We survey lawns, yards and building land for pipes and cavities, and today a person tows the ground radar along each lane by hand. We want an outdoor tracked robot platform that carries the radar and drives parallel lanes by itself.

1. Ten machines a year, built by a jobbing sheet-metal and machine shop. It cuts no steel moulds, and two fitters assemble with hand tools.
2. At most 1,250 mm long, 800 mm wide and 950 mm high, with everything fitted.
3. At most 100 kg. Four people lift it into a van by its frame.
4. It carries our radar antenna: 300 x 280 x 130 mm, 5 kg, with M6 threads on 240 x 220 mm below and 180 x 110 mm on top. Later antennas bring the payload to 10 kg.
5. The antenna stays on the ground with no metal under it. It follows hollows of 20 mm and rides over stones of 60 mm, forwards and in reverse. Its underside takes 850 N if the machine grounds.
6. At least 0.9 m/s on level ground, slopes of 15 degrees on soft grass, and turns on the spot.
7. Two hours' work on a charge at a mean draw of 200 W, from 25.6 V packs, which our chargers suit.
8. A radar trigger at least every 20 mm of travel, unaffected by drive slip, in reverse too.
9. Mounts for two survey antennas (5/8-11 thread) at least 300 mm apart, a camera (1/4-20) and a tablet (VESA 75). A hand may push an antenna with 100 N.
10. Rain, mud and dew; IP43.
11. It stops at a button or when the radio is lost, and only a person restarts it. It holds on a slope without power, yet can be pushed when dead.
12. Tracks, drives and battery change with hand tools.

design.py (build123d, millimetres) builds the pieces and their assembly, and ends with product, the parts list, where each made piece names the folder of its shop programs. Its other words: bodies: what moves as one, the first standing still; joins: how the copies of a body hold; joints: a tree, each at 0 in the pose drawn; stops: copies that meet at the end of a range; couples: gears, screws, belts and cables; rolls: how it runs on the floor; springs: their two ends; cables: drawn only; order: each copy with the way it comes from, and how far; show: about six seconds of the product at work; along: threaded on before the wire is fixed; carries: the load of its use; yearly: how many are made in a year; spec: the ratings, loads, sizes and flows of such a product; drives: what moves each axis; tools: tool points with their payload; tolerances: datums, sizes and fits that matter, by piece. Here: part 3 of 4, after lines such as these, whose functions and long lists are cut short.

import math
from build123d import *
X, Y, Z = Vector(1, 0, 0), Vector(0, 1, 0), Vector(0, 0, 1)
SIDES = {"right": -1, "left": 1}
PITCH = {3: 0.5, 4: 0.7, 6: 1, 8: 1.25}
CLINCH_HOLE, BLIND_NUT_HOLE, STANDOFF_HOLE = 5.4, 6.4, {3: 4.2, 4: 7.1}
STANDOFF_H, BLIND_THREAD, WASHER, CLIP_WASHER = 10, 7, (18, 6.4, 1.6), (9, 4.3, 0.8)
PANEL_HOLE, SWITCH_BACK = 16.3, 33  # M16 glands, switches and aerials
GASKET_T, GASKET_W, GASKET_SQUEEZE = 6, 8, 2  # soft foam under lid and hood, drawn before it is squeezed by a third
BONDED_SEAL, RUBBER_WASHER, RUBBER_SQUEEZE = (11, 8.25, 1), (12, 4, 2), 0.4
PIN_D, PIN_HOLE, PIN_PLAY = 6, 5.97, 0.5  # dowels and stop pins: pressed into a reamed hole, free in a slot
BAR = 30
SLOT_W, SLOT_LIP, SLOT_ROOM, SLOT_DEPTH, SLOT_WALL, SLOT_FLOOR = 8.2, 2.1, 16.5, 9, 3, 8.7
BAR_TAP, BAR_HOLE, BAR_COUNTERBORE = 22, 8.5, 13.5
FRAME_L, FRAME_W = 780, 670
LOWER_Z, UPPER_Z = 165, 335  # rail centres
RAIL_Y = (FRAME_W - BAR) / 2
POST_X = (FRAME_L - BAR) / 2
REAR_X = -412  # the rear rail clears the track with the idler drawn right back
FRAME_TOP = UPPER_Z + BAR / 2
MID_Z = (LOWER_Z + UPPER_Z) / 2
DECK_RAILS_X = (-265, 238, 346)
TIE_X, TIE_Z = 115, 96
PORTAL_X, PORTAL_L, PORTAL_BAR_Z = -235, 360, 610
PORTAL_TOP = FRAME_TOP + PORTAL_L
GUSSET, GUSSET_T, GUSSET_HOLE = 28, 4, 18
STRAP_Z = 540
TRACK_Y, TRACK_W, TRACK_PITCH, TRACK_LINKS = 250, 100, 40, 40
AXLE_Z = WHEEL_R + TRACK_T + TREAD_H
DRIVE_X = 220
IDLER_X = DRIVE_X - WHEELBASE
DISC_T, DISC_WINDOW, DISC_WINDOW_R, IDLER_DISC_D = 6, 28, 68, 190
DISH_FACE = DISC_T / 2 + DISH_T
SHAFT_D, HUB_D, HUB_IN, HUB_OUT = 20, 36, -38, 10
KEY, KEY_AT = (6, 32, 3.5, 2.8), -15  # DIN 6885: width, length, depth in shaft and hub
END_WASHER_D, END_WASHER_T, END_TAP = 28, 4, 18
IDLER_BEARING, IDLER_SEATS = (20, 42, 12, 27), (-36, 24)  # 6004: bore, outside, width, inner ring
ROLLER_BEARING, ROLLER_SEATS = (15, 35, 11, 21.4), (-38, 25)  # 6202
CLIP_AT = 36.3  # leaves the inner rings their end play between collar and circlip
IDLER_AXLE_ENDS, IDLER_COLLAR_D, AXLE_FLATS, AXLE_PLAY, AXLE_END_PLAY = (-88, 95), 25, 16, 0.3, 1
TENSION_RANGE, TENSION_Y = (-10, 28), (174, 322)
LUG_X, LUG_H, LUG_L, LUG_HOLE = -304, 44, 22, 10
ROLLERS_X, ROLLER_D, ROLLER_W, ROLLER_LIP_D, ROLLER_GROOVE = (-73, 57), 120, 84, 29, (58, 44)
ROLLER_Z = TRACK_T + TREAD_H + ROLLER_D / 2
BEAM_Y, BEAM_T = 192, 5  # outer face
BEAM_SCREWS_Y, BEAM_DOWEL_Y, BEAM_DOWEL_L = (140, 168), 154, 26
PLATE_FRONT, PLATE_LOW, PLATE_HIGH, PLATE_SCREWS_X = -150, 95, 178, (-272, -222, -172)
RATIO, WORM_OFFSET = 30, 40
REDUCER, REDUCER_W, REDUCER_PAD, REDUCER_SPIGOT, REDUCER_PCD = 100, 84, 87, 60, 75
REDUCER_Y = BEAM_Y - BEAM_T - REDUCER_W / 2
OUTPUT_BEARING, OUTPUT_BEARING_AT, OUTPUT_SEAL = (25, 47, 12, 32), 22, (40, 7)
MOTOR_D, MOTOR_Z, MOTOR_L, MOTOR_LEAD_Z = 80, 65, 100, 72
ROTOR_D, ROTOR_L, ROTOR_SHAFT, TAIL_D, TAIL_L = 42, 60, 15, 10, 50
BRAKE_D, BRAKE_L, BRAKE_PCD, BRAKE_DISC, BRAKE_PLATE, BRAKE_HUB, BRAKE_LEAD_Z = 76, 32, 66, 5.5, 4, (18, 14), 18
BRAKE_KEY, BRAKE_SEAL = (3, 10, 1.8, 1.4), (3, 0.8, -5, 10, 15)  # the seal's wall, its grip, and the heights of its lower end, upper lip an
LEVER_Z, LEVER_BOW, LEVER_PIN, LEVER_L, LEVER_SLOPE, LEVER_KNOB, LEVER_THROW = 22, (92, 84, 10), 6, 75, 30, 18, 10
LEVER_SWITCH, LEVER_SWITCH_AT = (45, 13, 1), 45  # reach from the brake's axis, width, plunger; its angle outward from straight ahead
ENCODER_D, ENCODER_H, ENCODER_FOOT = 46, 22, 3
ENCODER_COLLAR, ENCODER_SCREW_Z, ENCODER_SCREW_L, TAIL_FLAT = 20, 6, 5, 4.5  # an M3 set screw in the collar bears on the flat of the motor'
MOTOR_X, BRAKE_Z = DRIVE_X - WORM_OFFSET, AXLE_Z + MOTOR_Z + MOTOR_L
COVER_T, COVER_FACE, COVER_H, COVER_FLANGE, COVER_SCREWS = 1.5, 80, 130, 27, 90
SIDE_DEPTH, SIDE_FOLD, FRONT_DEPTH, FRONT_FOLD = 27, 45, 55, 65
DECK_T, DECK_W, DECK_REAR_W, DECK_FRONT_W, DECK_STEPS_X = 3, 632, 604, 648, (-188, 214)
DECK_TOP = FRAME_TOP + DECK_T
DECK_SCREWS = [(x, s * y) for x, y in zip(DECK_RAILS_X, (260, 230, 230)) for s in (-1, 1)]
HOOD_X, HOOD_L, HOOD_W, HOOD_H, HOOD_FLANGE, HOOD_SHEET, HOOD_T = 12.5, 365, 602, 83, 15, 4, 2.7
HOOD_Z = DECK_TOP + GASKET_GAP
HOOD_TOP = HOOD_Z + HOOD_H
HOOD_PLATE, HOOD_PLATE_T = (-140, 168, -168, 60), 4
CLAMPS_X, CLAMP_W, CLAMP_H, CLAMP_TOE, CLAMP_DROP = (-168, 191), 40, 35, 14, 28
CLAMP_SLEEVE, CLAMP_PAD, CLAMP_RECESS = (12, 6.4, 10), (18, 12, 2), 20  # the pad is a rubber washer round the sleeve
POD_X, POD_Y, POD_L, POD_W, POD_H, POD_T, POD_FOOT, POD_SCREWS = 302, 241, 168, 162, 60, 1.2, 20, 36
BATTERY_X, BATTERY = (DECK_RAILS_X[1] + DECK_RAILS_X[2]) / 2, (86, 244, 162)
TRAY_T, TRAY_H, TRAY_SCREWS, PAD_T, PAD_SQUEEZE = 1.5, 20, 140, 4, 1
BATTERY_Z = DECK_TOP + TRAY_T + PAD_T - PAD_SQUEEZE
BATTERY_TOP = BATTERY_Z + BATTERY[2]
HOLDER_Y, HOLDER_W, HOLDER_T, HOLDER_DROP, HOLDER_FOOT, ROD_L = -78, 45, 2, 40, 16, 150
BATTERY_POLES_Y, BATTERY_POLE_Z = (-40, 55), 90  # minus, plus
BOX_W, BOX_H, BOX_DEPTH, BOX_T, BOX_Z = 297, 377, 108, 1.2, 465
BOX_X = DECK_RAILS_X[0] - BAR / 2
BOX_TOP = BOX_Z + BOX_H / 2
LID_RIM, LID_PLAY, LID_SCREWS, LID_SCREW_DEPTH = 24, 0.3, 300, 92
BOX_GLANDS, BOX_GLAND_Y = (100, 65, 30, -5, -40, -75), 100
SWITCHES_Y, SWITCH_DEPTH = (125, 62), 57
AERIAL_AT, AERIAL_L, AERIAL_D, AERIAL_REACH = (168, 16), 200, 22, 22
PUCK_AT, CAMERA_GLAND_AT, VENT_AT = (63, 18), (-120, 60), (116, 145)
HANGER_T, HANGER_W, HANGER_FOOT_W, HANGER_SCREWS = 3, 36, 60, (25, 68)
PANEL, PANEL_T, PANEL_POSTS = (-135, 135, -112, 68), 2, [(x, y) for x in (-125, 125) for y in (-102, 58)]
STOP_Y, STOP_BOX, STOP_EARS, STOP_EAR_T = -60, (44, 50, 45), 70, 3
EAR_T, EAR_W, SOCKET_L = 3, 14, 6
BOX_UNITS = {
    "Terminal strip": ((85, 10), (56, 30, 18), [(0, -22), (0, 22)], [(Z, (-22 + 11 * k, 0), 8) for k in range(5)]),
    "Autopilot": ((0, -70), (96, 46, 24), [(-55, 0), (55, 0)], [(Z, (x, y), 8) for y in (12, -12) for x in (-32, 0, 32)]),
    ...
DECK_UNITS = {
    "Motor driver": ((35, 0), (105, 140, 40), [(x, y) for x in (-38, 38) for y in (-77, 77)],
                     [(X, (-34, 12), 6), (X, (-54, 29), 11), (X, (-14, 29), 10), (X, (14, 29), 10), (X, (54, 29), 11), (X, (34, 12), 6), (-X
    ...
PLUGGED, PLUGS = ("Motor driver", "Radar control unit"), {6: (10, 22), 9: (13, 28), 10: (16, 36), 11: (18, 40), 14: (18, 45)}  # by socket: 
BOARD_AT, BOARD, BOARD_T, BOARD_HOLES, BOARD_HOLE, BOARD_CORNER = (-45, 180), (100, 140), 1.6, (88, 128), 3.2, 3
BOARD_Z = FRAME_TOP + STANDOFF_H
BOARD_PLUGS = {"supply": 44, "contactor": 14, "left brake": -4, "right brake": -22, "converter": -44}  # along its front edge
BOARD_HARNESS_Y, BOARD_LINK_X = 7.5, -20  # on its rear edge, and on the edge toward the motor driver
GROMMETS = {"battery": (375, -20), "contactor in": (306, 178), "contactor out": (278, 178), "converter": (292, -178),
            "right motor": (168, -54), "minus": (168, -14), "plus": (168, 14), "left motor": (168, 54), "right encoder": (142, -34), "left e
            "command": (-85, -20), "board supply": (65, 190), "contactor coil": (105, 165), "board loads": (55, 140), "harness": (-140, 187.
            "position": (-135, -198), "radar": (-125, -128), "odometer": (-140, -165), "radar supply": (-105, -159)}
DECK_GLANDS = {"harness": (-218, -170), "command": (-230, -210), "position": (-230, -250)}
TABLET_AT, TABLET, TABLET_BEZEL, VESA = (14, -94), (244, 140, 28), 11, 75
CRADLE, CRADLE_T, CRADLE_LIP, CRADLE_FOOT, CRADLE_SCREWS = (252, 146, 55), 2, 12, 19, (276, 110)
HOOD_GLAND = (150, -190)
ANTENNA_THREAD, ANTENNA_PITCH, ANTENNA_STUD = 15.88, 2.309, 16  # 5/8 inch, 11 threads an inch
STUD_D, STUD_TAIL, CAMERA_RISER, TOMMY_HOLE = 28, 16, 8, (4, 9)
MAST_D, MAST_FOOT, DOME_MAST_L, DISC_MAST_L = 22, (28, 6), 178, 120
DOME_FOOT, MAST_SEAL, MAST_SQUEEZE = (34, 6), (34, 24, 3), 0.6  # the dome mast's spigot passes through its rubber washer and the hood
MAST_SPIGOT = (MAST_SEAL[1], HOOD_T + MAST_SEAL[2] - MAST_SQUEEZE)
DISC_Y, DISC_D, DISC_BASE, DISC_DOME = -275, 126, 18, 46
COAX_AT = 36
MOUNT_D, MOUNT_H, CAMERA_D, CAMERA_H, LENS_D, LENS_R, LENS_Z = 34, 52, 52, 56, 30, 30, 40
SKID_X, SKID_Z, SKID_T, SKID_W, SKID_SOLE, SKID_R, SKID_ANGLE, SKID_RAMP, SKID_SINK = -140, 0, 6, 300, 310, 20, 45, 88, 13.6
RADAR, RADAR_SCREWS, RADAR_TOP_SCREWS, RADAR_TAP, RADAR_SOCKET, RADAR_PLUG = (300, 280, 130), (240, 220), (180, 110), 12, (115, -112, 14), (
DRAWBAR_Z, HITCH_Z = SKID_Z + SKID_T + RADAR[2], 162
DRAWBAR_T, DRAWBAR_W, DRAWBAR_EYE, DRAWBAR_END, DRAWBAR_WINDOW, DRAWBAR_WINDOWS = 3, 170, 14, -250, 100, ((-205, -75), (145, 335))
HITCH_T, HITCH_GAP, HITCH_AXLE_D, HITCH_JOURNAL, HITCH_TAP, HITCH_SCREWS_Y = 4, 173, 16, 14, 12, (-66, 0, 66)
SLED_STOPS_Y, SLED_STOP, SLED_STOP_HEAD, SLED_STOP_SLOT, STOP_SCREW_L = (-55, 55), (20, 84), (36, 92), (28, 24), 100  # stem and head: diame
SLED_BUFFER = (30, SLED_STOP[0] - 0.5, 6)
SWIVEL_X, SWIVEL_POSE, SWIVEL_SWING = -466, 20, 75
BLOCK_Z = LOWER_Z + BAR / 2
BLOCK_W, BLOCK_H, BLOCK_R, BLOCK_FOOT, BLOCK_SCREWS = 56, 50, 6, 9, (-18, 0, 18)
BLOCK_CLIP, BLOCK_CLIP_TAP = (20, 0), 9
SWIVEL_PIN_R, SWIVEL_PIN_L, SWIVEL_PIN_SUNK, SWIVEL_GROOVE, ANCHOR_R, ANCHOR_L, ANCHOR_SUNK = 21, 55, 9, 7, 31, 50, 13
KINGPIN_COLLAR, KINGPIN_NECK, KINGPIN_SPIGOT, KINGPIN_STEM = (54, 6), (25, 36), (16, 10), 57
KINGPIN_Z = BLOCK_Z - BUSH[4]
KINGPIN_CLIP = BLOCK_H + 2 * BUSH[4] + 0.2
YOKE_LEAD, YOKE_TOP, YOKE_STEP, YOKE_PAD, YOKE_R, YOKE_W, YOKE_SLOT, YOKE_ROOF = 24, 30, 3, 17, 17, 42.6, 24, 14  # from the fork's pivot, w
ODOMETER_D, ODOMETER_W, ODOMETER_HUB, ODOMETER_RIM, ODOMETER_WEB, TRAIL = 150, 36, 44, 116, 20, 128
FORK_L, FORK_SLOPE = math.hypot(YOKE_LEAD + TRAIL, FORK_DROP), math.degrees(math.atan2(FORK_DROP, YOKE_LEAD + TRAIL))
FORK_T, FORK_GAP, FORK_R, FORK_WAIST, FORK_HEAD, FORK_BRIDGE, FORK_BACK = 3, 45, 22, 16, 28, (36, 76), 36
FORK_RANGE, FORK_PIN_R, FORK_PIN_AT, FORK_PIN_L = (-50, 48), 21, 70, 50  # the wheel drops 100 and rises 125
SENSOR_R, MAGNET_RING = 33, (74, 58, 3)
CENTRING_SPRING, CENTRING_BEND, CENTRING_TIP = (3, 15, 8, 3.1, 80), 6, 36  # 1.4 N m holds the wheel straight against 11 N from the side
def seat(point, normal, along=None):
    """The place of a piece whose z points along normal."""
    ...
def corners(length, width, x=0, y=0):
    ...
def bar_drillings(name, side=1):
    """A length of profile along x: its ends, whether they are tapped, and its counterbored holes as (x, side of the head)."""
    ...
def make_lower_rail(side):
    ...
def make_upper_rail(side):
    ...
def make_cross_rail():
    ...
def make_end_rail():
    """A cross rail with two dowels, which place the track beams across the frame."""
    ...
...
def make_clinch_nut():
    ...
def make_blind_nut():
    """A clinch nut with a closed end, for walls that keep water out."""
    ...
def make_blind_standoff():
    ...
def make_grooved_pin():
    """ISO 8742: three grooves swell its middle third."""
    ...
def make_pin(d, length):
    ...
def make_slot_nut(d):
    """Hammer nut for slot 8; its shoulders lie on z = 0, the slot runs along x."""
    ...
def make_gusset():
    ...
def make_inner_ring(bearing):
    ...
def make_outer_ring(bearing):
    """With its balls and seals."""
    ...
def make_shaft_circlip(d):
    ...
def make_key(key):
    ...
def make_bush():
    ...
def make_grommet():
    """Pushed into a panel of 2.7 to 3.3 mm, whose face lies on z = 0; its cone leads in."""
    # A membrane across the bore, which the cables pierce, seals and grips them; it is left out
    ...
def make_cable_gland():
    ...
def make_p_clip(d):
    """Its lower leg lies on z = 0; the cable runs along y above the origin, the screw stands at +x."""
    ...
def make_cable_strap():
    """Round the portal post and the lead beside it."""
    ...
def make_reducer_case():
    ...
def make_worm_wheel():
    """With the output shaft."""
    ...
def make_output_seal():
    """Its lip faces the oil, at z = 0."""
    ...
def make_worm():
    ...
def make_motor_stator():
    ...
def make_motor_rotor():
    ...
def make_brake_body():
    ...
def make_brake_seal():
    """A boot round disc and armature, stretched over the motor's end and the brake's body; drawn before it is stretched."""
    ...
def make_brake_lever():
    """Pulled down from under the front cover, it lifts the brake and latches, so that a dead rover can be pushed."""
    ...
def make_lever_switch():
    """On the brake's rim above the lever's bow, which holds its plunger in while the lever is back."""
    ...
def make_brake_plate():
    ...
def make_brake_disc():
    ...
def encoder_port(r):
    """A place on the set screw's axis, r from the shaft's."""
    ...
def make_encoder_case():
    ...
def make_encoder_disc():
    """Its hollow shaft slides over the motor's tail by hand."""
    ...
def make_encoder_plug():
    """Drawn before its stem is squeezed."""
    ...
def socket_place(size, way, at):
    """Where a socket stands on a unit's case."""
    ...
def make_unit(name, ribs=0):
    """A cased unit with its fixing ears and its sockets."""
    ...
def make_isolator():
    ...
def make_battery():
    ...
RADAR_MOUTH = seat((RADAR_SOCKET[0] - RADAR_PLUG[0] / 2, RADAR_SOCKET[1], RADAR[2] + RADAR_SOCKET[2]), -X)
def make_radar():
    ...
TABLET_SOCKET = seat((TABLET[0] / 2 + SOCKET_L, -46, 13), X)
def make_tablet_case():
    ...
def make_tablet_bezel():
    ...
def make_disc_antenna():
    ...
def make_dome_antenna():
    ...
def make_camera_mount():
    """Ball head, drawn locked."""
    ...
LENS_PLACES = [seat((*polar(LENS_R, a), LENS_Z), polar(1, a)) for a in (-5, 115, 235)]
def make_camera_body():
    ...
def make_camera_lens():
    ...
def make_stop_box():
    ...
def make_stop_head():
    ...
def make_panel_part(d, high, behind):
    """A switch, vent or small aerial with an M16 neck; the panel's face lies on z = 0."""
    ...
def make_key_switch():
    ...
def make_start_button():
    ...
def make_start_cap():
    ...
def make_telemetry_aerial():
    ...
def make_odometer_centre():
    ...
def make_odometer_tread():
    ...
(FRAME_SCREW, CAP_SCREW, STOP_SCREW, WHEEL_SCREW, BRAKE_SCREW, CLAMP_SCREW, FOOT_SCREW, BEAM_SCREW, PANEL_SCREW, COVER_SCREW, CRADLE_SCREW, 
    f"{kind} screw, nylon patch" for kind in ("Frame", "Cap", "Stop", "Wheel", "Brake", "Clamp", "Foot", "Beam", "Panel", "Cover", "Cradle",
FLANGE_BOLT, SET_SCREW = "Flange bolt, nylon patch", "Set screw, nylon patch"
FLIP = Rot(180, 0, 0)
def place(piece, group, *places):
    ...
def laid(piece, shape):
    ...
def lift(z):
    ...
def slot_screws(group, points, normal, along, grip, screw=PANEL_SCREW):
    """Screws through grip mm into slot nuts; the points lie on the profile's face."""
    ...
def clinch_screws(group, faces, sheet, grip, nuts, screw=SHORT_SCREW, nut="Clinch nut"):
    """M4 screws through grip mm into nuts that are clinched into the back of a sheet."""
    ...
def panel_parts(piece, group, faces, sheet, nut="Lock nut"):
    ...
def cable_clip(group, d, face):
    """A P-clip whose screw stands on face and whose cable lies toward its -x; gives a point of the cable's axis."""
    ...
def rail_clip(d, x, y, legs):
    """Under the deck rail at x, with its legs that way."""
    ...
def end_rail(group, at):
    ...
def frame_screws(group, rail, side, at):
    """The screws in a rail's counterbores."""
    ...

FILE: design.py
def wheel_bearings(group, shaft, kind, at, seats):
    place(f"{kind} bearing outer ring", group, *[at * lift(z) for z in seats])
    place(f"{kind} bearing inner ring", shaft, *[at * lift(z) for z in seats])
    place("Idler shaft circlip" if kind == "Idler" else "Shaft circlip", shaft, at * lift(CLIP_AT + 0.05))


def wheel_stack(group, at, hub, disc, dish):
    place(hub, group, at)
    place(disc, group, at * lift(-DISC_T / 2))
    place(dish, group, at * FLIP * lift(DISC_T / 2), at * lift(DISC_T / 2))
    place(WHEEL_SCREW, group, *[at * Pos(x, y, DISH_FACE) for x, y in WHEEL_HOLES])


def end_screw(group, face):
    place("End washer", group, face)
    place(CAP_SCREW, group, face * lift(END_WASHER_T))


ACROSS = Rot(0, 0, 90)
end_rail("rear rail", Pos(REAR_X, 0, LOWER_Z) * ACROSS.inverse())
end_rail("front rail", Pos(POST_X, 0, MID_Z) * ACROSS)
place("Cross rail", "deck rails", *[Pos(x, 0, UPPER_Z) * ACROSS for x in DECK_RAILS_X])
PORTAL_BAR = Pos(PORTAL_X, 0, PORTAL_BAR_Z) * ACROSS
place("Portal bar", "portal bar", PORTAL_BAR)
place("Tie rail", "tie", Pos(TIE_X, 0, TIE_Z) * ACROSS)

ROLLERS = {}

for side, s in SIDES.items():
    out, hand = Y * s, side.capitalize()
    lower, upper = Pos(0, s * RAIL_Y, LOWER_Z), Pos(0, s * RAIL_Y, UPPER_Z)
    front_post, portal_post = seat((POST_X, s * RAIL_Y, MID_Z), out, Z), seat((PORTAL_X, s * RAIL_Y, FRAME_TOP), out, Z)
    place(f"{hand} lower rail", f"{side} lower rail", lower)
    place(f"{hand} upper rail", f"{side} upper rail", upper)
    place("Rear post", "posts", seat((-POST_X, s * RAIL_Y, MID_Z), out, Z))
    place("Front post", "posts", front_post)
    place("Portal post", "portal", portal_post)
    frame_screws("lower frame", "lower rail", s, lower)
    frame_screws("lower frame", "front post", s, front_post)
    frame_screws("upper frame", "upper rail", s, upper)
    frame_screws("upper frame", "portal post", s, portal_post)
    heel = Vector(PORTAL_X + BAR / 2, s * RAIL_Y, FRAME_TOP)
    place("Gusset", "gussets", Pos(heel))
    slot_screws("gussets", [heel + X * GUSSET_HOLE], Z, X, GUSSET_T)
    slot_screws("gussets", [heel + Z * GUSSET_HOLE], X, Z, GUSSET_T)

    place(f"{hand} track beam", "beams", Pos(0, s * BEAM_Y, 0))
    slot_screws("beams", [(REAR_X + BAR / 2, s * y, LOWER_Z) for y in BEAM_SCREWS_Y], X, Y, BEAM_T, BEAM_SCREW)
    slot_screws("front rail", [(POST_X - BAR / 2, s * y, MID_Z) for y in BEAM_SCREWS_Y], -X, Y, BEAM_T, BEAM_SCREW)
    place(CAP_SCREW, "tie", seat((TIE_X, s * BEAM_Y, TIE_Z), out))
    place(f"{hand} axle plate", f"{side} plate", Pos(0, s * (FRAME_W / 2 + BEAM_T), 0))
    slot_screws(f"{side} plate", [(x, s * FRAME_W / 2, LOWER_Z) for x in PLATE_SCREWS_X], out, X, BEAM_T, BEAM_SCREW)

    reducer = Vector(DRIVE_X, s * REDUCER_Y, AXLE_Z)
    output, worm = seat(reducer, out, X), Pos(reducer - X * WORM_OFFSET) * Rot(0, 0, 90 - 90 * s)
    motor, brake = worm * lift(MOTOR_Z), worm * lift(MOTOR_Z + MOTOR_L)
    place("Reducer case", f"{side} gearmotor", Pos(reducer))
    place("Worm wheel", f"{side} sprocket", output)
    for end in (output, output * FLIP):
        place("Output bearing outer ring", f"{side} gearmotor", end * lift(OUTPUT_BEARING_AT))
        place("Output bearing inner ring", f"{side} sprocket", end * lift(OUTPUT_BEARING_AT))
        place("Output seal", f"{side} gearmotor", end * lift(REDUCER_W / 2 + 2 - OUTPUT_SEAL[1]))
    place("Motor stator", f"{side} gearmotor", motor)
    place("Worm", f"{side} rotor", worm)
    place("Motor rotor", f"{side} rotor", motor)
    place(CAP_SCREW, f"{side} gearmotor", *[seat((DRIVE_X + x, s * BEAM_Y, AXLE_Z + z), out) for x, z in REDUCER_HOLES])
    place("Brake key", f"{side} rotor", brake * seat((TAIL_D / 2 - BRAKE_KEY[2], 0, BRAKE_HUB[1] / 2), X, Z))
    place("Brake body", f"{side} gearmotor", brake)
    place("Brake plate", f"{side} gearmotor", brake)
    place("Brake seal", f"{side} gearmotor", brake)
    place("Brake lever", f"{side} brake lever", Pos(brake.position + Z * LEVER_Z))
    place("Lever switch", f"{side} gearmotor", Pos(brake.position) * Rot(0, 0, s * LEVER_SWITCH_AT))
    place("Brake disc", f"{side} rotor", brake)
    place("Encoder case", f"{side} gearmotor", brake * lift(BRAKE_L))
    place("Encoder disc", f"{side} rotor", brake * lift(BRAKE_L))
    place(SET_SCREW, f"{side} rotor", brake * lift(BRAKE_L) * encoder_port(TAIL_FLAT + ENCODER_SCREW_L))
    place("Encoder plug", f"{side} gearmotor", brake * lift(BRAKE_L) * encoder_port(ENCODER_D / 2))
    place(BRAKE_SCREW, f"{side} gearmotor", *[brake * Pos(x, y, BRAKE_L + ENCODER_FOOT) for x, y in BRAKE_HOLES])

    drive, idler = (seat((x, s * TRACK_Y, AXLE_Z), out, X) for x in (DRIVE_X, IDLER_X))
    place("Drive key", f"{side} sprocket", drive * seat((SHAFT_D / 2 - KEY[2], 0, KEY_AT), X, Z))
    wheel_stack(f"{side} sprocket", drive, "Drive hub", "Sprocket", "Drive wheel dish")
    end_screw(f"{side} sprocket", drive * lift(HUB_OUT))
    wheel_stack(f"{side} idler", idler, "Idler hub", "Idler disc", "Idler dish")
    place("Idler axle", f"{side} idler axle", idler)
    wheel_bearings(f"{side} idler", f"{side} idler axle", "Idler", idler, IDLER_SEATS)
    for which, y in zip(("inner", "outer"), TENSION_Y):  # drawn up against its lug, the nut locks the setting; it stands backed off
        place("Tension screw", f"{side} {which} tension screw", seat((LUG_X, s * y, AXLE_Z), -X))
        place("Tension nut", f"{side} {which} tension screw", seat((LUG_X + BEAM_T + AXLE_PLAY, s * y, AXLE_Z), X))
    for which, x in zip(("rear", "front"), ROLLERS_X):
        group, at = f"{side} {which} roller", seat((x, s * TRACK_Y, ROLLER_Z), out, X)
        ROLLERS[group] = side, at
        place("Road roller", group, at)
        place("Roller axle", f"{group} axle", at)
        wheel_bearings(group, f"{group} axle", "Roller", at, ROLLER_SEATS)
        end_screw(f"{group} axle", at * lift(BEAM_AT - BEAM_T) * FLIP)
    place("Rubber track", f"{side} track", seat((DRIVE_X, s * TRACK_Y, AXLE_Z), -Y, X))

    place("Side cover", f"{side} cover", seat((0, s * (FRAME_W / 2 + SIDE_DEPTH), MID_Z), -out, X))
    heights = [MID_Z + k * COVER_SCREWS / 2 for k in (-1, 1)]
    slot_screws(f"{side} cover", [(x, s * FRAME_W / 2, z) for x in (-POST_X, POST_X) for z in heights], out, Z, COVER_T, COVER_SCREW)
    slot_screws("front cover", [(FRAME_L / 2, s * RAIL_Y, z) for z in heights], X, Z, COVER_T, COVER_SCREW)
    place("Hood clamp", "clamps", *[seat((x, s * RAIL_Y, FRAME_TOP), Z, X * s) for x in CLAMPS_X])
    heels = [Vector(x, s * FRAME_W / 2, UPPER_Z) for x in CLAMPS_X]
    slot_screws("clamps", heels, out, X, CLAMP_SLEEVE[2] + WASHER[2], CLAMP_SCREW)
    place("Clamp sleeve", "clamps", *[seat(p, out) for p in heels])
    place("Clamp pad", "clamps", *[seat(p, out) * lift(CLAMP_SLEEVE[2] - CLAMP_PAD[2] + RUBBER_SQUEEZE / 2) for p in heels])
    place("Washer", "clamps", *[seat(p, out) * lift(CLAMP_SLEEVE[2]) for p in heels])
    place("Pod", "pods", seat((POD_X, s * POD_Y, DECK_TOP + POD_H), -Z, -X * s))
heel = Vector(PORTAL_X, RAIL_Y - BAR / 2, PORTAL_BAR_Z + BAR / 2)  # under the camera
place("Gusset", "portal gusset", seat(heel, Z, -Y))
slot_screws("portal gusset", [heel - Y * GUSSET_HOLE], Z, Y, GUSSET_T)
slot_screws("portal gusset", [heel + Z * GUSSET_HOLE], -Y, Z, GUSSET_T)
place("Front cover", "front cover", seat((FRAME_L / 2 + FRONT_DEPTH, 0, MID_Z), -X, Y))

HITCH, RADAR_AT = seat((POST_X, 0, HITCH_Z), Y, X), Pos(SKID_X, 0, SKID_Z + SKID_T)
STOP_FEET = [Vector(TIE_X, y, TIE_Z + BAR / 2) for y in SLED_STOPS_Y]
place("Hitch bracket", "hitch", Pos(POST_X, 0, MID_Z - BAR / 2 - HITCH_T))
slot_screws("hitch", [(POST_X, y, MID_Z - BAR / 2) for y in HITCH_SCREWS_Y], -Z, Y, HITCH_T, BEAM_SCREW)
place("Hitch axle", "hitch axle", HITCH)
place(BEAM_SCREW, "hitch axle", *[end * lift(HITCH_GAP / 2 + HITCH_T) for end in (HITCH, HITCH * FLIP)])
place("Sled buffer", "sled stops", *map(Pos, STOP_FEET))
place("Sled stop", "sled stops", *map(Pos, STOP_FEET))
slot_screws("sled stops", STOP_FEET, Z, Y, SLED_STOP_HEAD[1], STOP_SCREW)
place("Drawbar", "sled", lift(DRAWBAR_Z))
place("Swivel bush", "sled", *[end * lift(DRAWBAR_W / 2) for end in (HITCH, HITCH * FLIP)])
place("Radar skid", "sled", Pos(SKID_X, 0, SKID_Z))
place("Radar antenna", "sled", RADAR_AT)
place("Radar screw", "sled", *[seat((SKID_X + x, y, SKID_Z), -Z) for x, y in RADAR_HOLES])
place(BEAM_SCREW, "sled", *[Pos(SKID_X + x, y, DRAWBAR_Z + DRAWBAR_T) for x, y in RADAR_TOP_HOLES])


def on_deck(points):
    return [Pos(*p, DECK_TOP) for p in points]


place("Deck", "deck", lift(FRAME_TOP))
slot_screws("deck", [(*p, FRAME_TOP) for p in DECK_SCREWS], Z, Y, DECK_T)
place("Grommet", "deck", *on_deck(GROMMETS.values()))
panel_parts("Cable gland", "deck", on_deck(DECK_GLANDS.values()), DECK_T)
place("Board standoff", "deck", *[Pos(*p, FRAME_TOP) for p in BOARD_POSTS])
place("Supply board", "deck units", Pos(*BOARD_AT, BOARD_Z))
place(BOARD_SCREW, "deck units", *[Pos(*p, BOARD_Z + BOARD_T) for p in BOARD_POSTS])
for name, unit in DECK_UNITS.items():
    place(name, "deck units", *on_deck([unit[0]]))
clinch_screws("deck units", on_deck(unit_holes(DECK_UNITS)), DECK_T, EAR_T, "deck", UNIT_SCREW)
clinch_screws("pods", on_deck(POD_HOLES), DECK_T, POD_T, "deck")
clinch_screws("battery", on_deck(TRAY_HOLES), DECK_T, TRAY_T, "deck")
place("Battery tray", "battery", Pos(BATTERY_X, 0, DECK_TOP))
place("Battery pad", "battery", Pos(BATTERY_X, 0, DECK_TOP + TRAY_T))
place("Battery", "battery", Pos(BATTERY_X, 0, BATTERY_Z))
place("Battery holder", "battery", Pos(BATTERY_X, HOLDER_Y, BATTERY_TOP))
place("Slot nut", "rods", *[seat((*p, FRAME_TOP - SLOT_LIP), Z, Y) for p in ROD_HOLES])
place("Battery rod", "rods", *[Pos(*p, FRAME_TOP - SLOT_DEPTH + 2 + ROD_L) for p in ROD_HOLES])
place("Rod nut", "rods", *on_deck(ROD_HOLES))
place("Pole guard", "rods", *on_deck(ROD_HOLES[:1]))
place("Holder nut", "battery", *[Pos(*p, BATTERY_TOP - HOLDER_DROP + HOLDER_T) for p in ROD_HOLES])
CLIPS = {name: rail_clip(d, DECK_RAILS_X[rail], y, legs) for name, d, rail, y, legs in (
    ("battery minus", 6, 1, -25, -Y), ("battery plus", 6, 2, 121, Y), ("plus", 6, 1, 25, Y), ("feed", 6, 1, 63, -Y), ("coil", 4, 1, 100, Y),
    ("converter in", 4, 1, -64, Y), ("converter out", 4, 1, -100, -Y), ("harness", 6, 0, 70, -X), ("odometer", 4, 0, -175, Y))}
place("Clip nut", "rear clip", seat((REAR_X, -120, BLOCK_Z - SLOT_LIP), Z, Y))
CLIPS["rear rail"] = cable_clip("rear clip", 4, seat((REAR_X, -120, BLOCK_Z), Z, -X))

CRADLE_Z = HOOD_TOP + RUBBER_WASHER[2] - RUBBER_SQUEEZE
CRADLE_TOP, MAST_TOP = CRADLE_Z + CRADLE[2], HOOD_TOP - HOOD_T + MAST_SPIGOT[1] + DOME_MAST_L
place("Hood", "hood", Pos(HOOD_X, 0, HOOD_Z))
place("Hood gasket", "hood", Pos(HOOD_X, 0, HOOD_Z - GASKET_T))
place("Hood plate", "hood", lift(HOOD_TOP - HOOD_T - HOOD_PLATE_T))
panel_parts("Cable gland", "hood", [Pos(*HOOD_GLAND, HOOD_TOP)], HOOD_T)
place("Mast seal", "hood", lift(HOOD_TOP - MAST_SQUEEZE / 2))
place("Dome mast", "hood", lift(MAST_TOP - DOME_MAST_L))
place(CAP_SCREW, "hood", lift(HOOD_TOP - HOOD_T - HOOD_PLATE_T) * FLIP)
place("Dome antenna", "hood", lift(MAST_TOP))
place("Sealing washer", "hood", *[Pos(*p, HOOD_TOP) for p in CRADLE_HOLES])
clinch_screws("hood", [Pos(*p, HOOD_TOP) for p in CRADLE_HOLES], HOOD_T + HOOD_PLATE_T, CRADLE_Z - HOOD_TOP + CRADLE_T, "hood", CRADLE_SCREW)
place("Tablet cradle", "tablet", Pos(*TABLET_AT, CRADLE_TOP - CRADLE_T))
place("Tablet", "tablet", Pos(*TABLET_AT, CRADLE_TOP))
place("Tablet bezel", "tablet", Pos(*TABLET_AT, CRADLE_TOP))
place(UNIT_SCREW, "tablet", *[Pos(*p, CRADLE_TOP - CRADLE_T) * FLIP for p in corners(VESA, VESA, *TABLET_AT)])

BOX = seat((BOX_X, 0, BOX_Z), -X, -Y)
PANEL_TOP = STANDOFF_H + PANEL_T
place("Control box", "box", BOX)
place("Box top", "box", BOX)
place("Box bottom", "box", BOX * Rot(0, 0, 180))
place("Panel standoff", "box", *[BOX * Pos(*p) for p in PANEL_POSTS])
for piece, faces in BOX_SEATS.items():
    panel_parts(piece, "box", [BOX * at for at in faces], BOX_T)
for piece, at in zip(("Key switch", "Start button"), SWITCH_SEATS):
    panel_parts(piece, "box", [BOX * at], BOX_T, "Switch nut")
place("Start button cap", "start button", BOX * SWITCH_SEATS[1])
place("Mounting panel", "panel", BOX * lift(STANDOFF_H))
place(SHORT_SCREW, "box", *[BOX * Pos(*p, PANEL_TOP) for p in PANEL_POSTS])
for name, unit in BOX_UNITS.items():
    place(name, "panel", BOX * Pos(*unit[0], PANEL_TOP))
clinch_screws("panel", [BOX * Pos(*p, PANEL_TOP) for p in unit_holes(BOX_UNITS)], PANEL_T, EAR_T, "panel")
for piece in ("Bonded seal ring", "Bonded seal lip"):
    place(piece, "box feet", *[BOX * Pos(*p, BOX_T) for p in BOX_FEET])
slot_screws("box feet", [(BOX * Pos(*p)).position for p in BOX_FEET], -X, Y, BOX_T + BONDED_SEAL[2], FLANGE_BOLT)
place("Box hanger", "hanger", Pos(BOX_X, 0, BOX_TOP))
slot_screws("hanger", [(PORTAL_X - BAR / 2, y, PORTAL_BAR_Z) for y in HANGER_BOLTS_Y], -X, Y, HANGER_T)
clinch_screws("hanger", [BOX * at for at in HANGER_SEATS], BOX_T, HANGER_T, "box top", nut="Blind clinch nut")
place("Box lid", "lid", BOX * lift(BOX_DEPTH) * Rot(0, 180, 0))
place("Lid gasket", "lid", BOX * lift(BOX_DEPTH - BOX_T - GASKET_T))
panel_parts("Vent plug", "lid", [BOX * Pos(*VENT_AT, BOX_DEPTH)], BOX_T)
clinch_screws("lid", [BOX * at for at in LID_SEATS], BOX_T, BOX_T + LID_PLAY, "box", nut="Blind clinch nut")

STOP = Pos(PORTAL_X, STOP_Y, PORTAL_BAR_Z + BAR / 2)
DISC = Pos(PORTAL_X, DISC_Y, PORTAL_BAR_Z + BAR / 2 + DISC_MAST_L)
CAMERA = Pos(PORTAL_X, RAIL_Y, PORTAL_TOP + CAMERA_RISER + MOUNT_H)
place("Emergency stop box", "stop", STOP)
place("Emergency stop button", "stop", STOP * lift(STOP_BOX[2] + 11))
slot_screws("stop", [STOP.position + Y * (k * STOP_EARS / 2) for k in (-1, 1)], Z, Y, STOP_EAR_T)
place("Disc mast", "mast heads", DISC * lift(-DISC_MAST_L))
frame_screws("mast heads", "portal bar", 1, PORTAL_BAR)
place("Disc antenna", "mast heads", DISC)
place("Camera stud", "mast heads", Pos(PORTAL_X, RAIL_Y, PORTAL_TOP))
place("Camera mount", "mast heads", CAMERA * lift(-MOUNT_H))
place("Camera", "mast heads", CAMERA)
place("Camera lens", "mast heads", *[CAMERA * at for at in LENS_PLACES])
place("Cable strap", "mast heads", Pos(PORTAL_X, -RAIL_Y, STRAP_Z))

BLOCK = Pos(SWIVEL_X, 0, BLOCK_Z)
KINGPIN = Pos(SWIVEL_X, 0, KINGPIN_Z) * Rot(0, 0, SWIVEL_POSE)
YOKE = KINGPIN * Pos(YOKE_LEAD, 0, -KINGPIN_NECK[1] - YOKE_TOP)
FORK = YOKE * Rot(0, -FORK_SLOPE, 0)
FORK_COIL = YOKE * Rot(0, ROOF_LEG_AT, 0) * seat(Y * (-FORK_SPRING_RISE / 2), Y, Z)
CENTRING_COIL = Pos(SWIVEL_X, 0, KINGPIN_Z - KINGPIN_NECK[1] + CENTRING_SPRING[0] / 2 + 0.1)
PIVOT, ODOMETER = (FORK * seat((x, 0, 0), Y, X) for x in (0, -FORK_L))
SENSOR = FORK * seat((SENSOR_R - FORK_L, FORK_GAP / 2, 0), Y, X)
SENSOR_IN, SENSOR_L = FORK_GAP / 2 - ODOMETER_WEB / 2 - MAGNET_RING[2] - 1.5, 30
place("Swivel block", "block", BLOCK)
place("Swivel bush", "block", BLOCK * FLIP, BLOCK * lift(BLOCK_H))
slot_screws("block", [BLOCK.position + Vector(*p) for p in BLOCK_HOLES], Z, Y, BLOCK_FOOT, FOOT_SCREW)
CLIPS["block"] = cable_clip("block clip", 4, BLOCK * seat((*BLOCK_CLIP, BLOCK_H), Z, -X))
place("Kingpin", "swivel", KINGPIN)
place("Shaft circlip", "swivel", KINGPIN * lift(KINGPIN_CLIP + 0.05))
place("Anchor pin", "block", BLOCK * Pos(ANCHOR_R, 0, ANCHOR_SUNK) * FLIP)
place("Centring spring", "swivel", CENTRING_COIL)
place("Swivel yoke", "swivel", YOKE)
place(CAP_SCREW, "swivel", YOKE * Pos(-YOKE_LEAD, 0, YOKE_ROOF) * FLIP)
place("Swivel bush", "swivel", *[YOKE * seat(Y * (s * YOKE_W / 2), Y * s) for s in (-1, 1)])
place("Swivel stop pin", "swivel", YOKE * Pos(YOKE_PIN_SEAT) * lift(-SWIVEL_PIN_SUNK))
place("Fork stop pin", "swivel", YOKE * seat((FORK_PIN[0], -FORK_PIN_L / 2, FORK_PIN[1]), Y))
place("Fork spring", "swivel", FORK_COIL)
place("Fork", "fork", FORK)
place("Fork axle", "fork", PIVOT, ODOMETER)
place(PANEL_SCREW, "fork", *[at * turn * lift(FORK_GAP / 2 + FORK_T) for at in (PIVOT, ODOMETER) for turn in (Location(), FLIP)])
place("Odometer sensor", "fork", SENSOR * lift(-SENSOR_IN))
place("Sensor nut", "fork", SENSOR * FLIP, SENSOR * lift(FORK_T))
place("Measuring wheel centre", "measuring wheel", ODOMETER)
place("Measuring wheel tread", "measuring wheel", ODOMETER)
place("Magnet ring", "measuring wheel", ODOMETER * lift(ODOMETER_WEB / 2))


# Cable runs

UNDER, WIRE_Z = 326, BOARD_Z + BOARD_T + 5  # the leads keep close under the deck, and inboard of the tracks where they can


def lead(d, finish, *points):
    """A cable on the frame through these corners, each rounded to 3.5 diameters."""
    points = [Vector(p) for p in points]
    ways = [(b - a).normalized() for a, b in zip(points, points[1:])]
    run = [(points[0], ways[0])]
    for corner, before, after in zip(points[1:], ways, ways[1:]):
        reach = 3.5 * d * math.tan(math.radians(before.get_angle(after)) / 2)
        if reach > 0.1:
            run += [(corner - before * reach, before), (corner + after * reach, after)]
    return {"d": d, "finish": finish, "through": [["frame", tuple(p), tuple(way)] for p, way in [*run, (points[-1], ways[-1])]]}


def socket(name, k):
    units, base = (BOX_UNITS, BOX * lift(PANEL_TOP)) if name in BOX_UNITS else (DECK_UNITS, lift(DECK_TOP))
    middle, size, _, sockets = units[name]
    reach = SOCKET_L + (PLUGS[sockets[k][2]][1] if name in PLUGGED else 0)
    return (base * Pos(*middle) * socket_place(size, *sockets[k][:2]) * lift(reach)).position


def in_box(x, y, depth):
    return (BOX * Pos(x, y, depth)).position


def box_port(name, k, depth):
    """From depth in the box straight into a unit's socket."""
    end = socket(name, k)
    return [Vector(BOX_X - depth, end.Y, end.Z), end]


def box_entry(gland, name, k, depth, x=-200):
    """From x in front of the box, through a gland, to a unit's socket."""
    inside = in_box(BOX_GLANDS[gland], BOX_GLAND_Y, depth)
    return [Vector(x, inside.Y, inside.Z), inside, *box_port(name, k, depth)]


def drop(start, grommet, level=UNDER, dx=0, dy=0):
    """From a terminal above the deck, down through a grommet, to a level under it."""
    x, y = GROMMETS[grommet]
    return [start, (x + dx, y + dy, start.Z), (x + dx, y + dy, level)]


def clipped(name, way, run=28):
    """Straight through a clip."""
    return [CLIPS[name] - way * run, CLIPS[name] + way * run]


def to_clip(start, grommet, name, dx=0):
    """From a terminal in a pod, down through a grommet, and inboard between the deck rails, into line with a clip."""
    clip = CLIPS[name]
    return [*drop(start, grommet, clip.Z, dx), (GROMMETS[grommet][0] + dx, clip.Y, clip.Z)]


def from_board(name, grommet, level, dx=0, dy=0):
    """Straight out of a plug on the board's front edge, then down through a grommet."""
    start = board_plug(name)
    return [start, *drop(start + X * 28, grommet, level, dx, dy)]


def rise(gland, top):
    return [(*DECK_GLANDS[gland], UNDER), (*DECK_GLANDS[gland], top)]


def board_plug(name, dy=0):
    return Vector(BOARD_AT[0] + BOARD[0] / 2 - 3, BOARD_AT[1] + BOARD_PLUGS[name] + dy, WIRE_Z)


def battery_pole(k):
    return Vector(BATTERY_X + BATTERY[0] / 2 + SOCKET_L, BATTERY_POLES_Y[k], BATTERY_Z + BATTERY_POLE_Z)


def power_cables():
    red, black = "red rubber", "black rubber"
    minus, plus, feed, coil, supply, twelve = (CLIPS[name] for name in ("battery minus", "plus", "feed", "coil", "converter in", "converter out"))
    driver_minus, fuses, over = socket("Motor driver", 2), [socket("Fuse holder", k) for k in range(3)], DECK_TOP + POD_H - 9
    yield lead(6, red, battery_pole(1), (socket("Isolator", 0).X, *tuple(battery_pole(1))[1:]), socket("Isolator", 0))
    yield lead(6, red, *to_clip(socket("Isolator", 1), "battery", "battery plus", 3.6), *to_clip(socket("Contactor", 1), "contactor in", "battery plus", 3.6)[::-1])
    *down, corner = to_clip(socket("Contactor", 0), "contactor out", "plus", -3.6)
    yield lead(6, red, *drop(down[0], "contactor out", dx=-3.6), (corner[0], 60, UNDER), corner, *drop(socket("Motor driver", 3), "plus", plus.Z)[::-1])
    yield lead(6, black, *drop(battery_pole(0), "battery", minus.Z - 10, -2.5, -3), minus + X * 40, *drop(driver_minus, "minus", minus.Z)[::-1])
    for stud, fuse in ((socket("Contactor", 1), fuses[1]), (socket("Contactor", 0), fuses[2])):  # the taps, as far as their fuses
        yield lead(3, red, stud, stud - Y * 13, (stud.X, stud.Y - 13, over), (fuse.X - 30, fuse.Y, over), (fuse.X, fuse.Y, over), fuse)
    yield lead(6, "grey rubber", fuses[0], *to_clip(Vector(fuses[0].X, fuses[0].Y, over), "contactor in", "feed", -3.6), (110, feed.Y, feed.Z), *from_board("supply", "board supply", feed.Z)[::-1])
    ground, high = board_plug("supply", 6), driver_minus.Z + 32
    yield lead(3, black, driver_minus, driver_minus + X * 16, (driver_minus.X + 16, driver_minus.Y, high), (ground.X + 38, ground.Y, high), ground + X * 38, ground)
    yield lead(4, black, *to_clip(socket("Contactor", 2), "contactor out", "coil", 3.6), (125, coil.Y, coil.Z), *from_board("contactor", "contactor coil", coil.Z)[::-1])
    yield lead(4, black, *to_clip(socket("Converter", 1), "converter", "converter in", 3), (120, supply.Y, supply.Z), *from_board("converter", "board loads", supply.Z, dy=-4.5)[::-1])
    yield lead(4, black, *to_clip(socket("Converter", 0), "converter", "converter out", -3), (100, twelve.Y, twelve.Z), *drop(socket("Radar control unit", 3), "radar supply", twelve.Z)[::-1])
    for side, s in SIDES.items():
        motor_z, brake_z = AXLE_Z + MOTOR_Z + MOTOR_LEAD_Z, BRAKE_Z + BRAKE_LEAD_Z
        encoder_z = BRAKE_Z + BRAKE_L + ENCODER_H / 2
        yield lead(8, black, *drop(socket("Motor driver", 4 if s > 0 else 1), f"{side} motor", motor_z), (MOTOR_X, s * (REDUCER_Y - MOTOR_D / 2 - SOCKET_L), motor_z))
        yield lead(3, "grey rubber", *drop(socket("Motor driver", 5 if s > 0 else 0), f"{side} encoder", encoder_z), (150, s * 85, encoder_z), (MOTOR_X, s * 100, encoder_z),
                   (MOTOR_X, s * (REDUCER_Y - ENCODER_D / 2), encoder_z))
        yield lead(4, black, *from_board(f"{side} brake", "board loads", brake_z, 4 * s, 2.5), *[(MOTOR_X - BRAKE_D / 2 - x, s * REDUCER_Y, brake_z) for x in (50, 0)])

def signal_cables():
    black, grey = "black rubber", "grey rubber"
    harness = Vector(BOARD_AT[0] - BOARD[0] / 2 + 3, BOARD_AT[1] + BOARD_HARNESS_Y, WIRE_Z)
    yield lead(6, black, *drop(harness, "harness", CLIPS["harness"].Z), *clipped("harness", -Y), *rise("harness", 440), *box_entry(0, "Terminal strip", 0, 78, -230))
    yield lead(5, black, *drop(socket("Motor driver", 6), "command"), *rise("command", 450), *box_entry(1, "Autopilot", 2, 68, -205))
    link, end = Vector(BOARD_AT[0] + BOARD_LINK_X, BOARD_AT[1] - BOARD[1] / 2 + 3, WIRE_Z), socket("Motor driver", 7)
    yield lead(4, grey, link, (link.X, end.Y, end.Z), end)
    position = socket("Radar control unit", 0)
    yield lead(5, black, position, *drop(position - X * 20, "position"), *rise("position", 425), *box_entry(2, "Position receiver", 1, 86, -190))
    radar, end = lead(7, black, *drop(socket("Radar control unit", 1), "radar", 320)), RADAR_AT * RADAR_MOUTH * lift(RADAR_PLUG[1])
    for at, way in ((end.position + Vector(-95, -6, 48), X * 0.2 - Z), (end.position, X)):  # a slack bow, which the sled's lift swells and its droop draws out
        radar["through"] += [["sled", tuple(at), tuple(way)]]
    yield radar
    tablet, below = (Pos(*TABLET_AT, CRADLE_TOP) * TABLET_SOCKET).position, socket("Radar control unit", 4)
    lying = DECK_TOP + DECK_UNITS["Radar control unit"][1][2] + 4  # 650 mm lie loose on the radar unit, so that the hood can be set aside before it is unplugged
    loop = [(*HOOD_GLAND, lying), (-10, HOOD_GLAND[1], lying), (-10, -232, lying), (135, -232, lying), (135, -272, lying), (-125, -272, below.Z), (-125, below.Y, below.Z)]
    yield lead(5, grey, tablet, tablet + X * 28, (tablet.X + 28, HOOD_GLAND[1], tablet.Z - 8), (*HOOD_GLAND, HOOD_TOP + 28), *loop, below)
    start, rail = socket("Radar control unit", 2), CLIPS["rear rail"]
    odometer = lead(4, black, start, *drop(start - X * 15, "odometer", CLIPS["odometer"].Z), *clipped("odometer", -X), (rail.X, -172, 225), *clipped("rear rail", Y), *clipped("block", Y, 40))
    sensor = SENSOR * lift(SENSOR_L - SENSOR_IN)
    for body, at in (("swivel", KINGPIN * seat((-18, 92, 10), (-0.3, 0, -1))), ("fork", FORK * seat((-80, 92, -6), (-1, 0, 0))), ("fork", sensor * FLIP)):  # slack for the whole drop
        odometer["through"] += [[body, tuple(at.position), tuple(at.z_axis.direction)]]
    yield odometer
    stop = STOP.position + Vector(STOP_BOX[0] / 2 + SOCKET_L, 0, STOP_BOX[2] / 2)
    yield lead(5, black, stop, stop + X * 27, *box_entry(3, "Terminal strip", 1, 62, stop.X + 27))
    disc, post = DISC.position + Vector(COAX_AT, 0, -4), PORTAL_X + BAR / 2 + 3
    yield lead(5, black, disc, disc - Z * 25, (post, -RAIL_Y, PORTAL_BAR_Z), (post, -RAIL_Y, STRAP_Z - 50), (-190, -200, 470), *box_entry(4, "Heading receiver", 0, 62, -165))
    dome = Vector(COAX_AT, 0, MAST_TOP - 4)
    yield lead(5, black, dome, dome - Z * 20, (26, 8, MAST_TOP - 70), (26, 8, HOOD_TOP + 4), (0, 48, HOOD_TOP + 4), (-160, 75, HOOD_TOP + 4), *box_entry(5, "Position receiver", 0, 62, -205))
    camera, (x, depth) = CAMERA.position + X * (CAMERA_D / 2 - 4), CAMERA_GLAND_AT
    yield lead(5, black, camera, (camera.X, camera.Y, 645), (PORTAL_X + 15, 250, 645), (-290, 205, 712), in_box(x, BOX_H / 2 + 58, depth), in_box(x, 140, depth), in_box(x + 20, 100, 94),
               *box_port("Telemetry radio", 1, 94))
    for k, y in enumerate(SWITCHES_Y, 2):
        end = box_port("Terminal strip", k, SWITCH_DEPTH)
        yield lead(3, grey, in_box(BOX_W / 2 - SWITCH_BACK, y, SWITCH_DEPTH), in_box(-end[0].Y, y, SWITCH_DEPTH), *end)
    y, depth = AERIAL_AT
    yield lead(3, black, in_box(BOX_W / 2 - 10, y, depth), in_box(122, y, depth), in_box(122, y, 45), *box_port("Telemetry radio", 0, 45))
    x, depth = PUCK_AT
    yield lead(3, black, in_box(x, BOX_H / 2 - 10, depth), in_box(x, 150, depth), in_box(x, 150, 52), in_box(-122, 150, 52), in_box(-122, -20, 52), *box_port("Control receiver", 0, 52))
    for a, k, b, n in (("Terminal strip", 4, "Autopilot", 4), ("Autopilot", 5, "Telemetry radio", 2), ("Autopilot", 3, "Control receiver", 1),
                       ("Autopilot", 1, "Heading receiver", 2), ("Autopilot", 0, "Position receiver", 2), ("Heading receiver", 1, "Position receiver", 3)):
        yield lead(4, grey, *box_port(a, k, 58)[::-1], *box_port(b, n, 58))


if __name__ == "__main__":
    dish = make_wheel_dish()
    assembly = Compound(children=[
        *laid("Right lower rail", make_lower_rail(-1)),  # Right lower rail
        *laid("Left lower rail", make_lower_rail(1)),  # Left lower rail
        *laid("Right upper rail", make_upper_rail(-1)),  # Right upper rail
        *laid("Left upper rail", make_upper_rail(1)),  # Left upper rail
        *laid("Cross rail", make_cross_rail()),  # Cross rail
        *laid("End rail", make_end_rail()),  # End rail
        *laid("Beam dowel", make_pin(PIN_D, BEAM_DOWEL_L)),  # Beam dowel
        *laid("Portal bar", make_portal_bar()),  # Portal bar
        *laid("Tie rail", make_tie_rail()),  # Tie rail
        *laid("Rear post", make_rear_post()),  # Rear post
        *laid("Front post", make_front_post()),  # Front post
        *laid("Portal post", make_portal_post()),  # Portal post
        *laid("Gusset", make_gusset()),  # Gusset
        *laid("Right track beam", make_track_beam(-1)),  # Right track beam
        *laid("Left track beam", make_track_beam(1)),  # Left track beam
        *laid("Right axle plate", make_axle_plate(-1)),  # Right axle plate
        *laid("Left axle plate", make_axle_plate(1)),  # Left axle plate
        *laid("Rubber track", make_track()),  # Rubber track
        *laid("Drive wheel dish", dish),  # Drive wheel dish
        *laid("Sprocket", make_sprocket()),  # Sprocket
        *laid("Drive hub", make_drive_hub()),  # Drive hub
        *laid("Drive key", make_key(KEY)),  # Drive key
        *laid("End washer", make_end_washer()),  # End washer
        *laid("Idler dish", dish),  # Idler dish
        *laid("Idler disc", make_idler_disc()),  # Idler disc
        *laid("Idler hub", make_idler_hub()),  # Idler hub
        *laid("Idler axle", make_idler_axle()),  # Idler axle
        *laid("Idler bearing inner ring", make_inner_ring(IDLER_BEARING)),  # Idler bearing inner ring
        *laid("Idler bearing outer ring", make_outer_ring(IDLER_BEARING)),  # Idler bearing outer ring
        *laid("Idler shaft circlip", make_shaft_circlip(IDLER_BEARING[0])),  # Idler shaft circlip
        *laid("Tension screw", make_tension_screw()),  # Tension screw
        *laid("Tension nut", make_locking_nut(8, 13, 6.8, 9.2)),  # Tension nut
        *laid("Road roller", make_road_roller()),  # Road roller
        *laid("Roller axle", make_roller_axle()),  # Roller axle
        *laid("Roller bearing inner ring", make_inner_ring(ROLLER_BEARING)),  # Roller bearing inner ring
        *laid("Roller bearing outer ring", make_outer_ring(ROLLER_BEARING)),  # Roller bearing outer ring
        *laid("Shaft circlip", make_shaft_circlip(ROLLER_BEARING[0])),  # Shaft circlip
        *laid("Reducer case", make_reducer_case()),  # Reducer case
        *laid("Worm wheel", make_worm_wheel()),  # Worm wheel
        *laid("Worm", make_worm()),  # Worm
        *laid("Output bearing inner ring", make_inner_ring(OUTPUT_BEARING)),  # Output bearing inner ring
        *laid("Output bearing outer ring", make_outer_ring(OUTPUT_BEARING)),  # Output bearing outer ring
        *laid("Output seal", make_output_seal()),  # Output seal
        *laid("Motor stator", make_motor_stator()),  # Motor stator
        *laid("Motor rotor", make_motor_rotor()),  # Motor rotor
        *laid("Brake body", make_brake_body()),  # Brake body
        *laid("Brake plate", make_brake_plate()),  # Brake plate
        *laid("Brake disc", make_brake_disc()),  # Brake disc
        *laid("Brake seal", make_brake_seal()),  # Brake seal
        *laid("Brake lever", make_brake_lever()),  # Brake lever
        *laid("Lever switch", make_lever_switch()),  # Lever switch
        *laid("Brake key", make_key(BRAKE_KEY)),  # Brake key
        *laid("Encoder case", make_encoder_case()),  # Encoder case
        *laid("Encoder disc", make_encoder_disc()),  # Encoder disc
        *laid("Encoder plug", make_encoder_plug()),  # Encoder plug
        *laid("Side cover", make_side_cover()),  # Side cover
        *laid("Front cover", make_front_cover()),  # Front cover
        *laid("Deck", make_deck()),  # Deck
        *laid("Pod", make_pod()),  # Pod
        *laid("Hood", make_hood()),  # Hood
        *laid("Hood gasket", make_hood_gasket()),  # Hood gasket
        *laid("Hood plate", make_hood_plate()),  # Hood plate
        *laid("Sealing washer", make_sleeve(*RUBBER_WASHER)),  # Sealing washer
        *laid("Mast seal", make_sleeve(*MAST_SEAL)),  # Mast seal
        *laid("Hood clamp", make_hood_clamp()),  # Hood clamp
        *laid("Clamp sleeve", make_sleeve(*CLAMP_SLEEVE)),  # Clamp sleeve
        *laid("Clamp pad", make_sleeve(*CLAMP_PAD)),  # Clamp pad
        *laid("Tablet cradle", make_tablet_cradle()),  # Tablet cradle
        *laid("Tablet", make_tablet_case()),  # Tablet
        *laid("Tablet bezel", make_tablet_bezel()),  # Tablet bezel
        *laid("Dome mast", make_dome_mast()),  # Dome mast
        *laid("Dome antenna", make_dome_antenna()),  # Dome antenna
        *laid("Battery tray", make_battery_tray()),  # Battery tray
        *laid("Battery pad", make_battery_pad()),  # Battery pad
        *laid("Battery", make_battery()),  # Battery
        *laid("Battery holder", make_battery_holder()),  # Battery holder
        *laid("Battery rod", make_rod()),  # Battery rod
        *laid("Pole guard", make_pole_guard()),  # Pole guard
        *laid("Rod nut", make_nut(6, 10, 5.2)),  # Rod nut
        *laid("Holder nut", make_locking_nut(6, 10, 5.2, 7)),  # Holder nut
        *laid("Motor driver", make_unit("Motor driver", ribs=13)),  # Motor driver
        *laid("Radar control unit", make_unit("Radar control unit", ribs=7)),  # Radar control unit
        *laid("Contactor", make_unit("Contactor")),  # Contactor
        *laid("Fuse holder", make_unit("Fuse holder")),  # Fuse holder
        *laid("Converter", make_unit("Converter", ribs=6)),  # Converter
        *laid("Isolator", make_isolator()),  # Isolator
        *laid("Supply board", make_supply_board()),  # Supply board
        *laid("Control box", make_control_box()),  # Control box
        *laid("Box top", make_box_top()),  # Box top
        *laid("Box bottom", make_box_bottom()),  # Box bottom
        *laid("Box lid", make_box_lid()),  # Box lid
        *laid("Lid gasket", make_lid_gasket()),  # Lid gasket
        *laid("Box hanger", make_box_hanger()),  # Box hanger
        *laid("Mounting panel", make_mounting_panel()),  # Mounting panel
        *laid("Terminal strip", make_unit("Terminal strip")),  # Terminal strip
        *laid("Autopilot", make_unit("Autopilot")),  # Autopilot
        *laid("Heading receiver", make_unit("Heading receiver")),  # Heading receiver
        *laid("Position receiver", make_unit("Position receiver")),  # Position receiver
        *laid("Telemetry radio", make_unit("Telemetry radio")),  # Telemetry radio
        *laid("Control receiver", make_unit("Control receiver")),  # Control receiver
        *laid("Key switch", make_key_switch()),  # Key switch
        *laid("Start button", make_start_button()),  # Start button
        *laid("Start button cap", make_start_cap()),  # Start button cap
        *laid("Switch nut", make_nut(16, 18, 3)),  # Switch nut
        *laid("Vent plug", make_panel_part(20, 6, 8)),  # Vent plug
        *laid("Control aerial", make_panel_part(26, 18, 10)),  # Control aerial
        *laid("Telemetry aerial", make_telemetry_aerial()),  # Telemetry aerial
        *laid("Emergency stop box", make_stop_box()),  # Emergency stop box
        *laid("Emergency stop button", make_stop_head()),  # Emergency stop button
        *laid("Disc mast", make_disc_mast()),  # Disc mast
        *laid("Disc antenna", make_disc_antenna()),  # Disc antenna
        *laid("Camera stud", make_camera_stud()),  # Camera stud
        *laid("Camera mount", make_camera_mount()),  # Camera mount
        *laid("Camera", make_camera_body()),  # Camera
        *laid("Camera lens", make_camera_lens()),  # Camera lens
        *laid("Cable strap", make_cable_strap()),  # Cable strap
        *laid("Radar skid", make_radar_skid()),  # Radar skid
        *laid("Radar antenna", make_radar()),  # Radar antenna
        *laid("Radar screw", make_radar_screw()),  # Radar screw
        *laid("Drawbar", make_drawbar()),  # Drawbar
        *laid("Hitch bracket", make_hitch_bracket()),  # Hitch bracket
        *laid("Hitch axle", make_hitch_axle()),  # Hitch axle
        *laid("Sled stop", make_sled_stop()),  # Sled stop
        *laid("Sled buffer", make_sleeve(*SLED_BUFFER)),  # Sled buffer
        *laid("Swivel block", make_swivel_block()),  # Swivel block
        *laid("Swivel bush", make_bush()),  # Swivel bush
        *laid("Kingpin", make_kingpin()),  # Kingpin
        *laid("Swivel yoke", make_swivel_yoke()),  # Swivel yoke
        *laid("Centring spring", make_centring_spring()),  # Centring spring
        *laid("Anchor pin", make_pin(PIN_D, ANCHOR_L)),  # Anchor pin
        *laid("Swivel stop pin", make_pin(PIN_D, SWIVEL_PIN_L)),  # Swivel stop pin
        *laid("Fork stop pin", make_grooved_pin()),  # Fork stop pin
        *laid("Fork", make_fork()),  # Fork
        *laid("Fork spring", make_fork_spring()),  # Fork spring
        *laid("Fork axle", make_fork_axle()),  # Fork axle
        *laid("Measuring wheel centre", make_odometer_centre()),  # Measuring wheel centre
        *laid("Measuring wheel tread", make_odometer_tread()),  # Measuring wheel tread
        *laid("Magnet ring", make_sleeve(*MAGNET_RING)),  # Magnet ring
        *laid("Odometer sensor", make_pin(8, SENSOR_L)),  # Odometer sensor
        *laid("Sensor nut", make_nut(8, 13, 4)),  # Sensor nut
        *laid("Cable gland", make_cable_gland()),  # Cable gland
        *laid("Lock nut", make_nut(16, 19, 2.8)),  # Lock nut
        *laid("Grommet", make_grommet()),  # Grommet
        *laid("Cable clip 4 mm", make_p_clip(4)),  # Cable clip 4 mm
        *laid("Cable clip 6 mm", make_p_clip(6)),  # Cable clip 6 mm
        *laid("Clip washer", make_sleeve(*CLIP_WASHER)),  # Clip washer
        *laid("Clip nut", make_slot_nut(4)),  # Clip nut
        *laid("Bonded seal ring", make_sleeve(*BONDED_SEAL)),  # Bonded seal ring
        *laid("Bonded seal lip", make_seal_lip()),  # Bonded seal lip
        *laid(FLANGE_BOLT, make_flange_bolt()),  # Flange bolt, nylon patch
        *laid(FRAME_SCREW, make_cap_screw(8, 40)),  # Frame screw, nylon patch
        *laid(CAP_SCREW, make_cap_screw(8, 20)),  # Cap screw, nylon patch
        *laid(WHEEL_SCREW, make_cap_screw(6, 25)),  # Wheel screw, nylon patch
        *laid(STOP_SCREW, make_cap_screw(6, STOP_SCREW_L)),  # Stop screw, nylon patch
        *laid(BRAKE_SCREW, make_cap_screw(4, 45)),  # Brake screw, nylon patch
        *laid(SET_SCREW, make_set_screw(3, ENCODER_SCREW_L)),  # Set screw, nylon patch
        *laid(BEAM_SCREW, make_button_screw(6, 12)),  # Beam screw, nylon patch
        *laid(PANEL_SCREW, make_button_screw(6, 10)),  # Panel screw, nylon patch
        *laid(COVER_SCREW, make_button_screw(6, 8)),  # Cover screw, nylon patch
        *laid(FOOT_SCREW, make_button_screw(6, 16)),  # Foot screw, nylon patch
        *laid(CLAMP_SCREW, make_button_screw(6, 20)),  # Clamp screw, nylon patch
        *laid(UNIT_SCREW, make_button_screw(4, 10)),  # Unit screw, nylon patch
        *laid(SHORT_SCREW, make_button_screw(4, 8)),  # Short screw, nylon patch
        *laid(CRADLE_SCREW, make_button_screw(4, 14)),  # Cradle screw, nylon patch
        *laid(BOARD_SCREW, make_button_screw(3, 6)),  # Board screw, nylon patch
        *laid("Washer", make_sleeve(*WASHER)),  # Washer
        *laid("Slot nut", make_slot_nut(6)),  # Slot nut
        *laid("Clinch nut", make_clinch_nut()),  # Clinch nut
        *laid("Blind clinch nut", make_blind_nut()),  # Blind clinch nut
        *laid("Board standoff", make_sleeve(STANDOFF_HOLE[3], 3, STANDOFF_H)),  # Board standoff
        *laid("Panel standoff", make_blind_standoff()),  # Panel standoff
    ])


# The product

def made(piece, material, finish, folder=None, **more):
    return {piece: {"folder": folder or piece.lower().replace(" ", "_"), "material": material, "finish": finish, **more}}


def bought(piece, name, material, finish, grams, **more):
    return {piece: {"bought": name, "material": material, "finish": finish, "grams": grams, **more}}


def thread(d, pitch, start, end, male=False):
    return {"male": male, "d": d, "pitch": pitch, "from": tuple(start), "to": tuple(end)}


def neck(behind, pitch=1.5):
    return [thread(16, pitch, (0, 0, 0), (0, 0, -behind), True)]


def antenna_thread(shoulder):
    return [thread(ANTENNA_THREAD, ANTENNA_PITCH, Z * shoulder, Z * (shoulder + ANTENNA_STUD), True)]


def bar_threads(name):
    start, end, *_ = bar_drillings(name)
    return [thread(8, PITCH[8], X * x, X * (x + way * BAR_TAP)) for x, way in ((start, 1), (end, -1))]


PROFILE, SHEET, BAR_STOCK, STEEL, STAINLESS = "aluminium 6063-T6", "aluminium 5052-H32", "aluminium 6061-T6", "mild steel S235", "stainless steel 304"
SPRING_WIRE = "stainless spring steel 301"
ORANGE, BLACK, BRIGHT = "#e8730e paint", "black paint", "polished stainless steel"
GEARMOTOR = "brushless gear motor 24 V 350 W 3000 rpm, Hall sensors, with worm gearbox size 40, 30:1, IP65"
BRAKE = "spring-applied brake 2 N m, 24 V, bore 10, 76 x 32, with sealing ring, latching hand release and lever switch, IP65"
ENCODER = "incremental encoder 1024 lines, 5 V, hollow shaft 10, IP65"
TABLET_NAME = "rugged tablet 10 inch, data logger, 12 V 15 W, VESA 75, IP65"
CAMERA_NAME = "all-round camera with three lenses, 5 V 3 W, 1/4-20, IP67"
STOP_NAME = "emergency stop station, 40 mm head, 2 NC, 24 V 3 A, IP65"
START_NAME, SEAL_NAME = "panel push button 16 mm, momentary, flush, 3 A", "bonded seal M6, 6.7 x 11 x 1, nitrile, 400 bar"
IDLER_BEARING_NAME, ROLLER_BEARING_NAME = "sealed ball bearing 6004-2RS C3, 20 x 42 x 12", "sealed ball bearing 6202-2RS C3, 15 x 35 x 11"
ODOMETER_NAME = "solid wheel 150 x 36, bore 15, sealed 2RS ball bearings, grey rubber"
ANTENNA_NUT = [thread(ANTENNA_THREAD, ANTENNA_PITCH, (0, 0, 0), (0, 0, ANTENNA_STUD + 2))]

PIECES = {
    **made("Right lower rail", PROFILE, "aluminium"), **made("Left lower rail", PROFILE, "aluminium"),
    **made("Right upper rail", PROFILE, "aluminium"), **made("Left upper rail", PROFILE, "aluminium"),
    **made("Cross rail", PROFILE, "aluminium", threads=bar_threads("cross rail")),
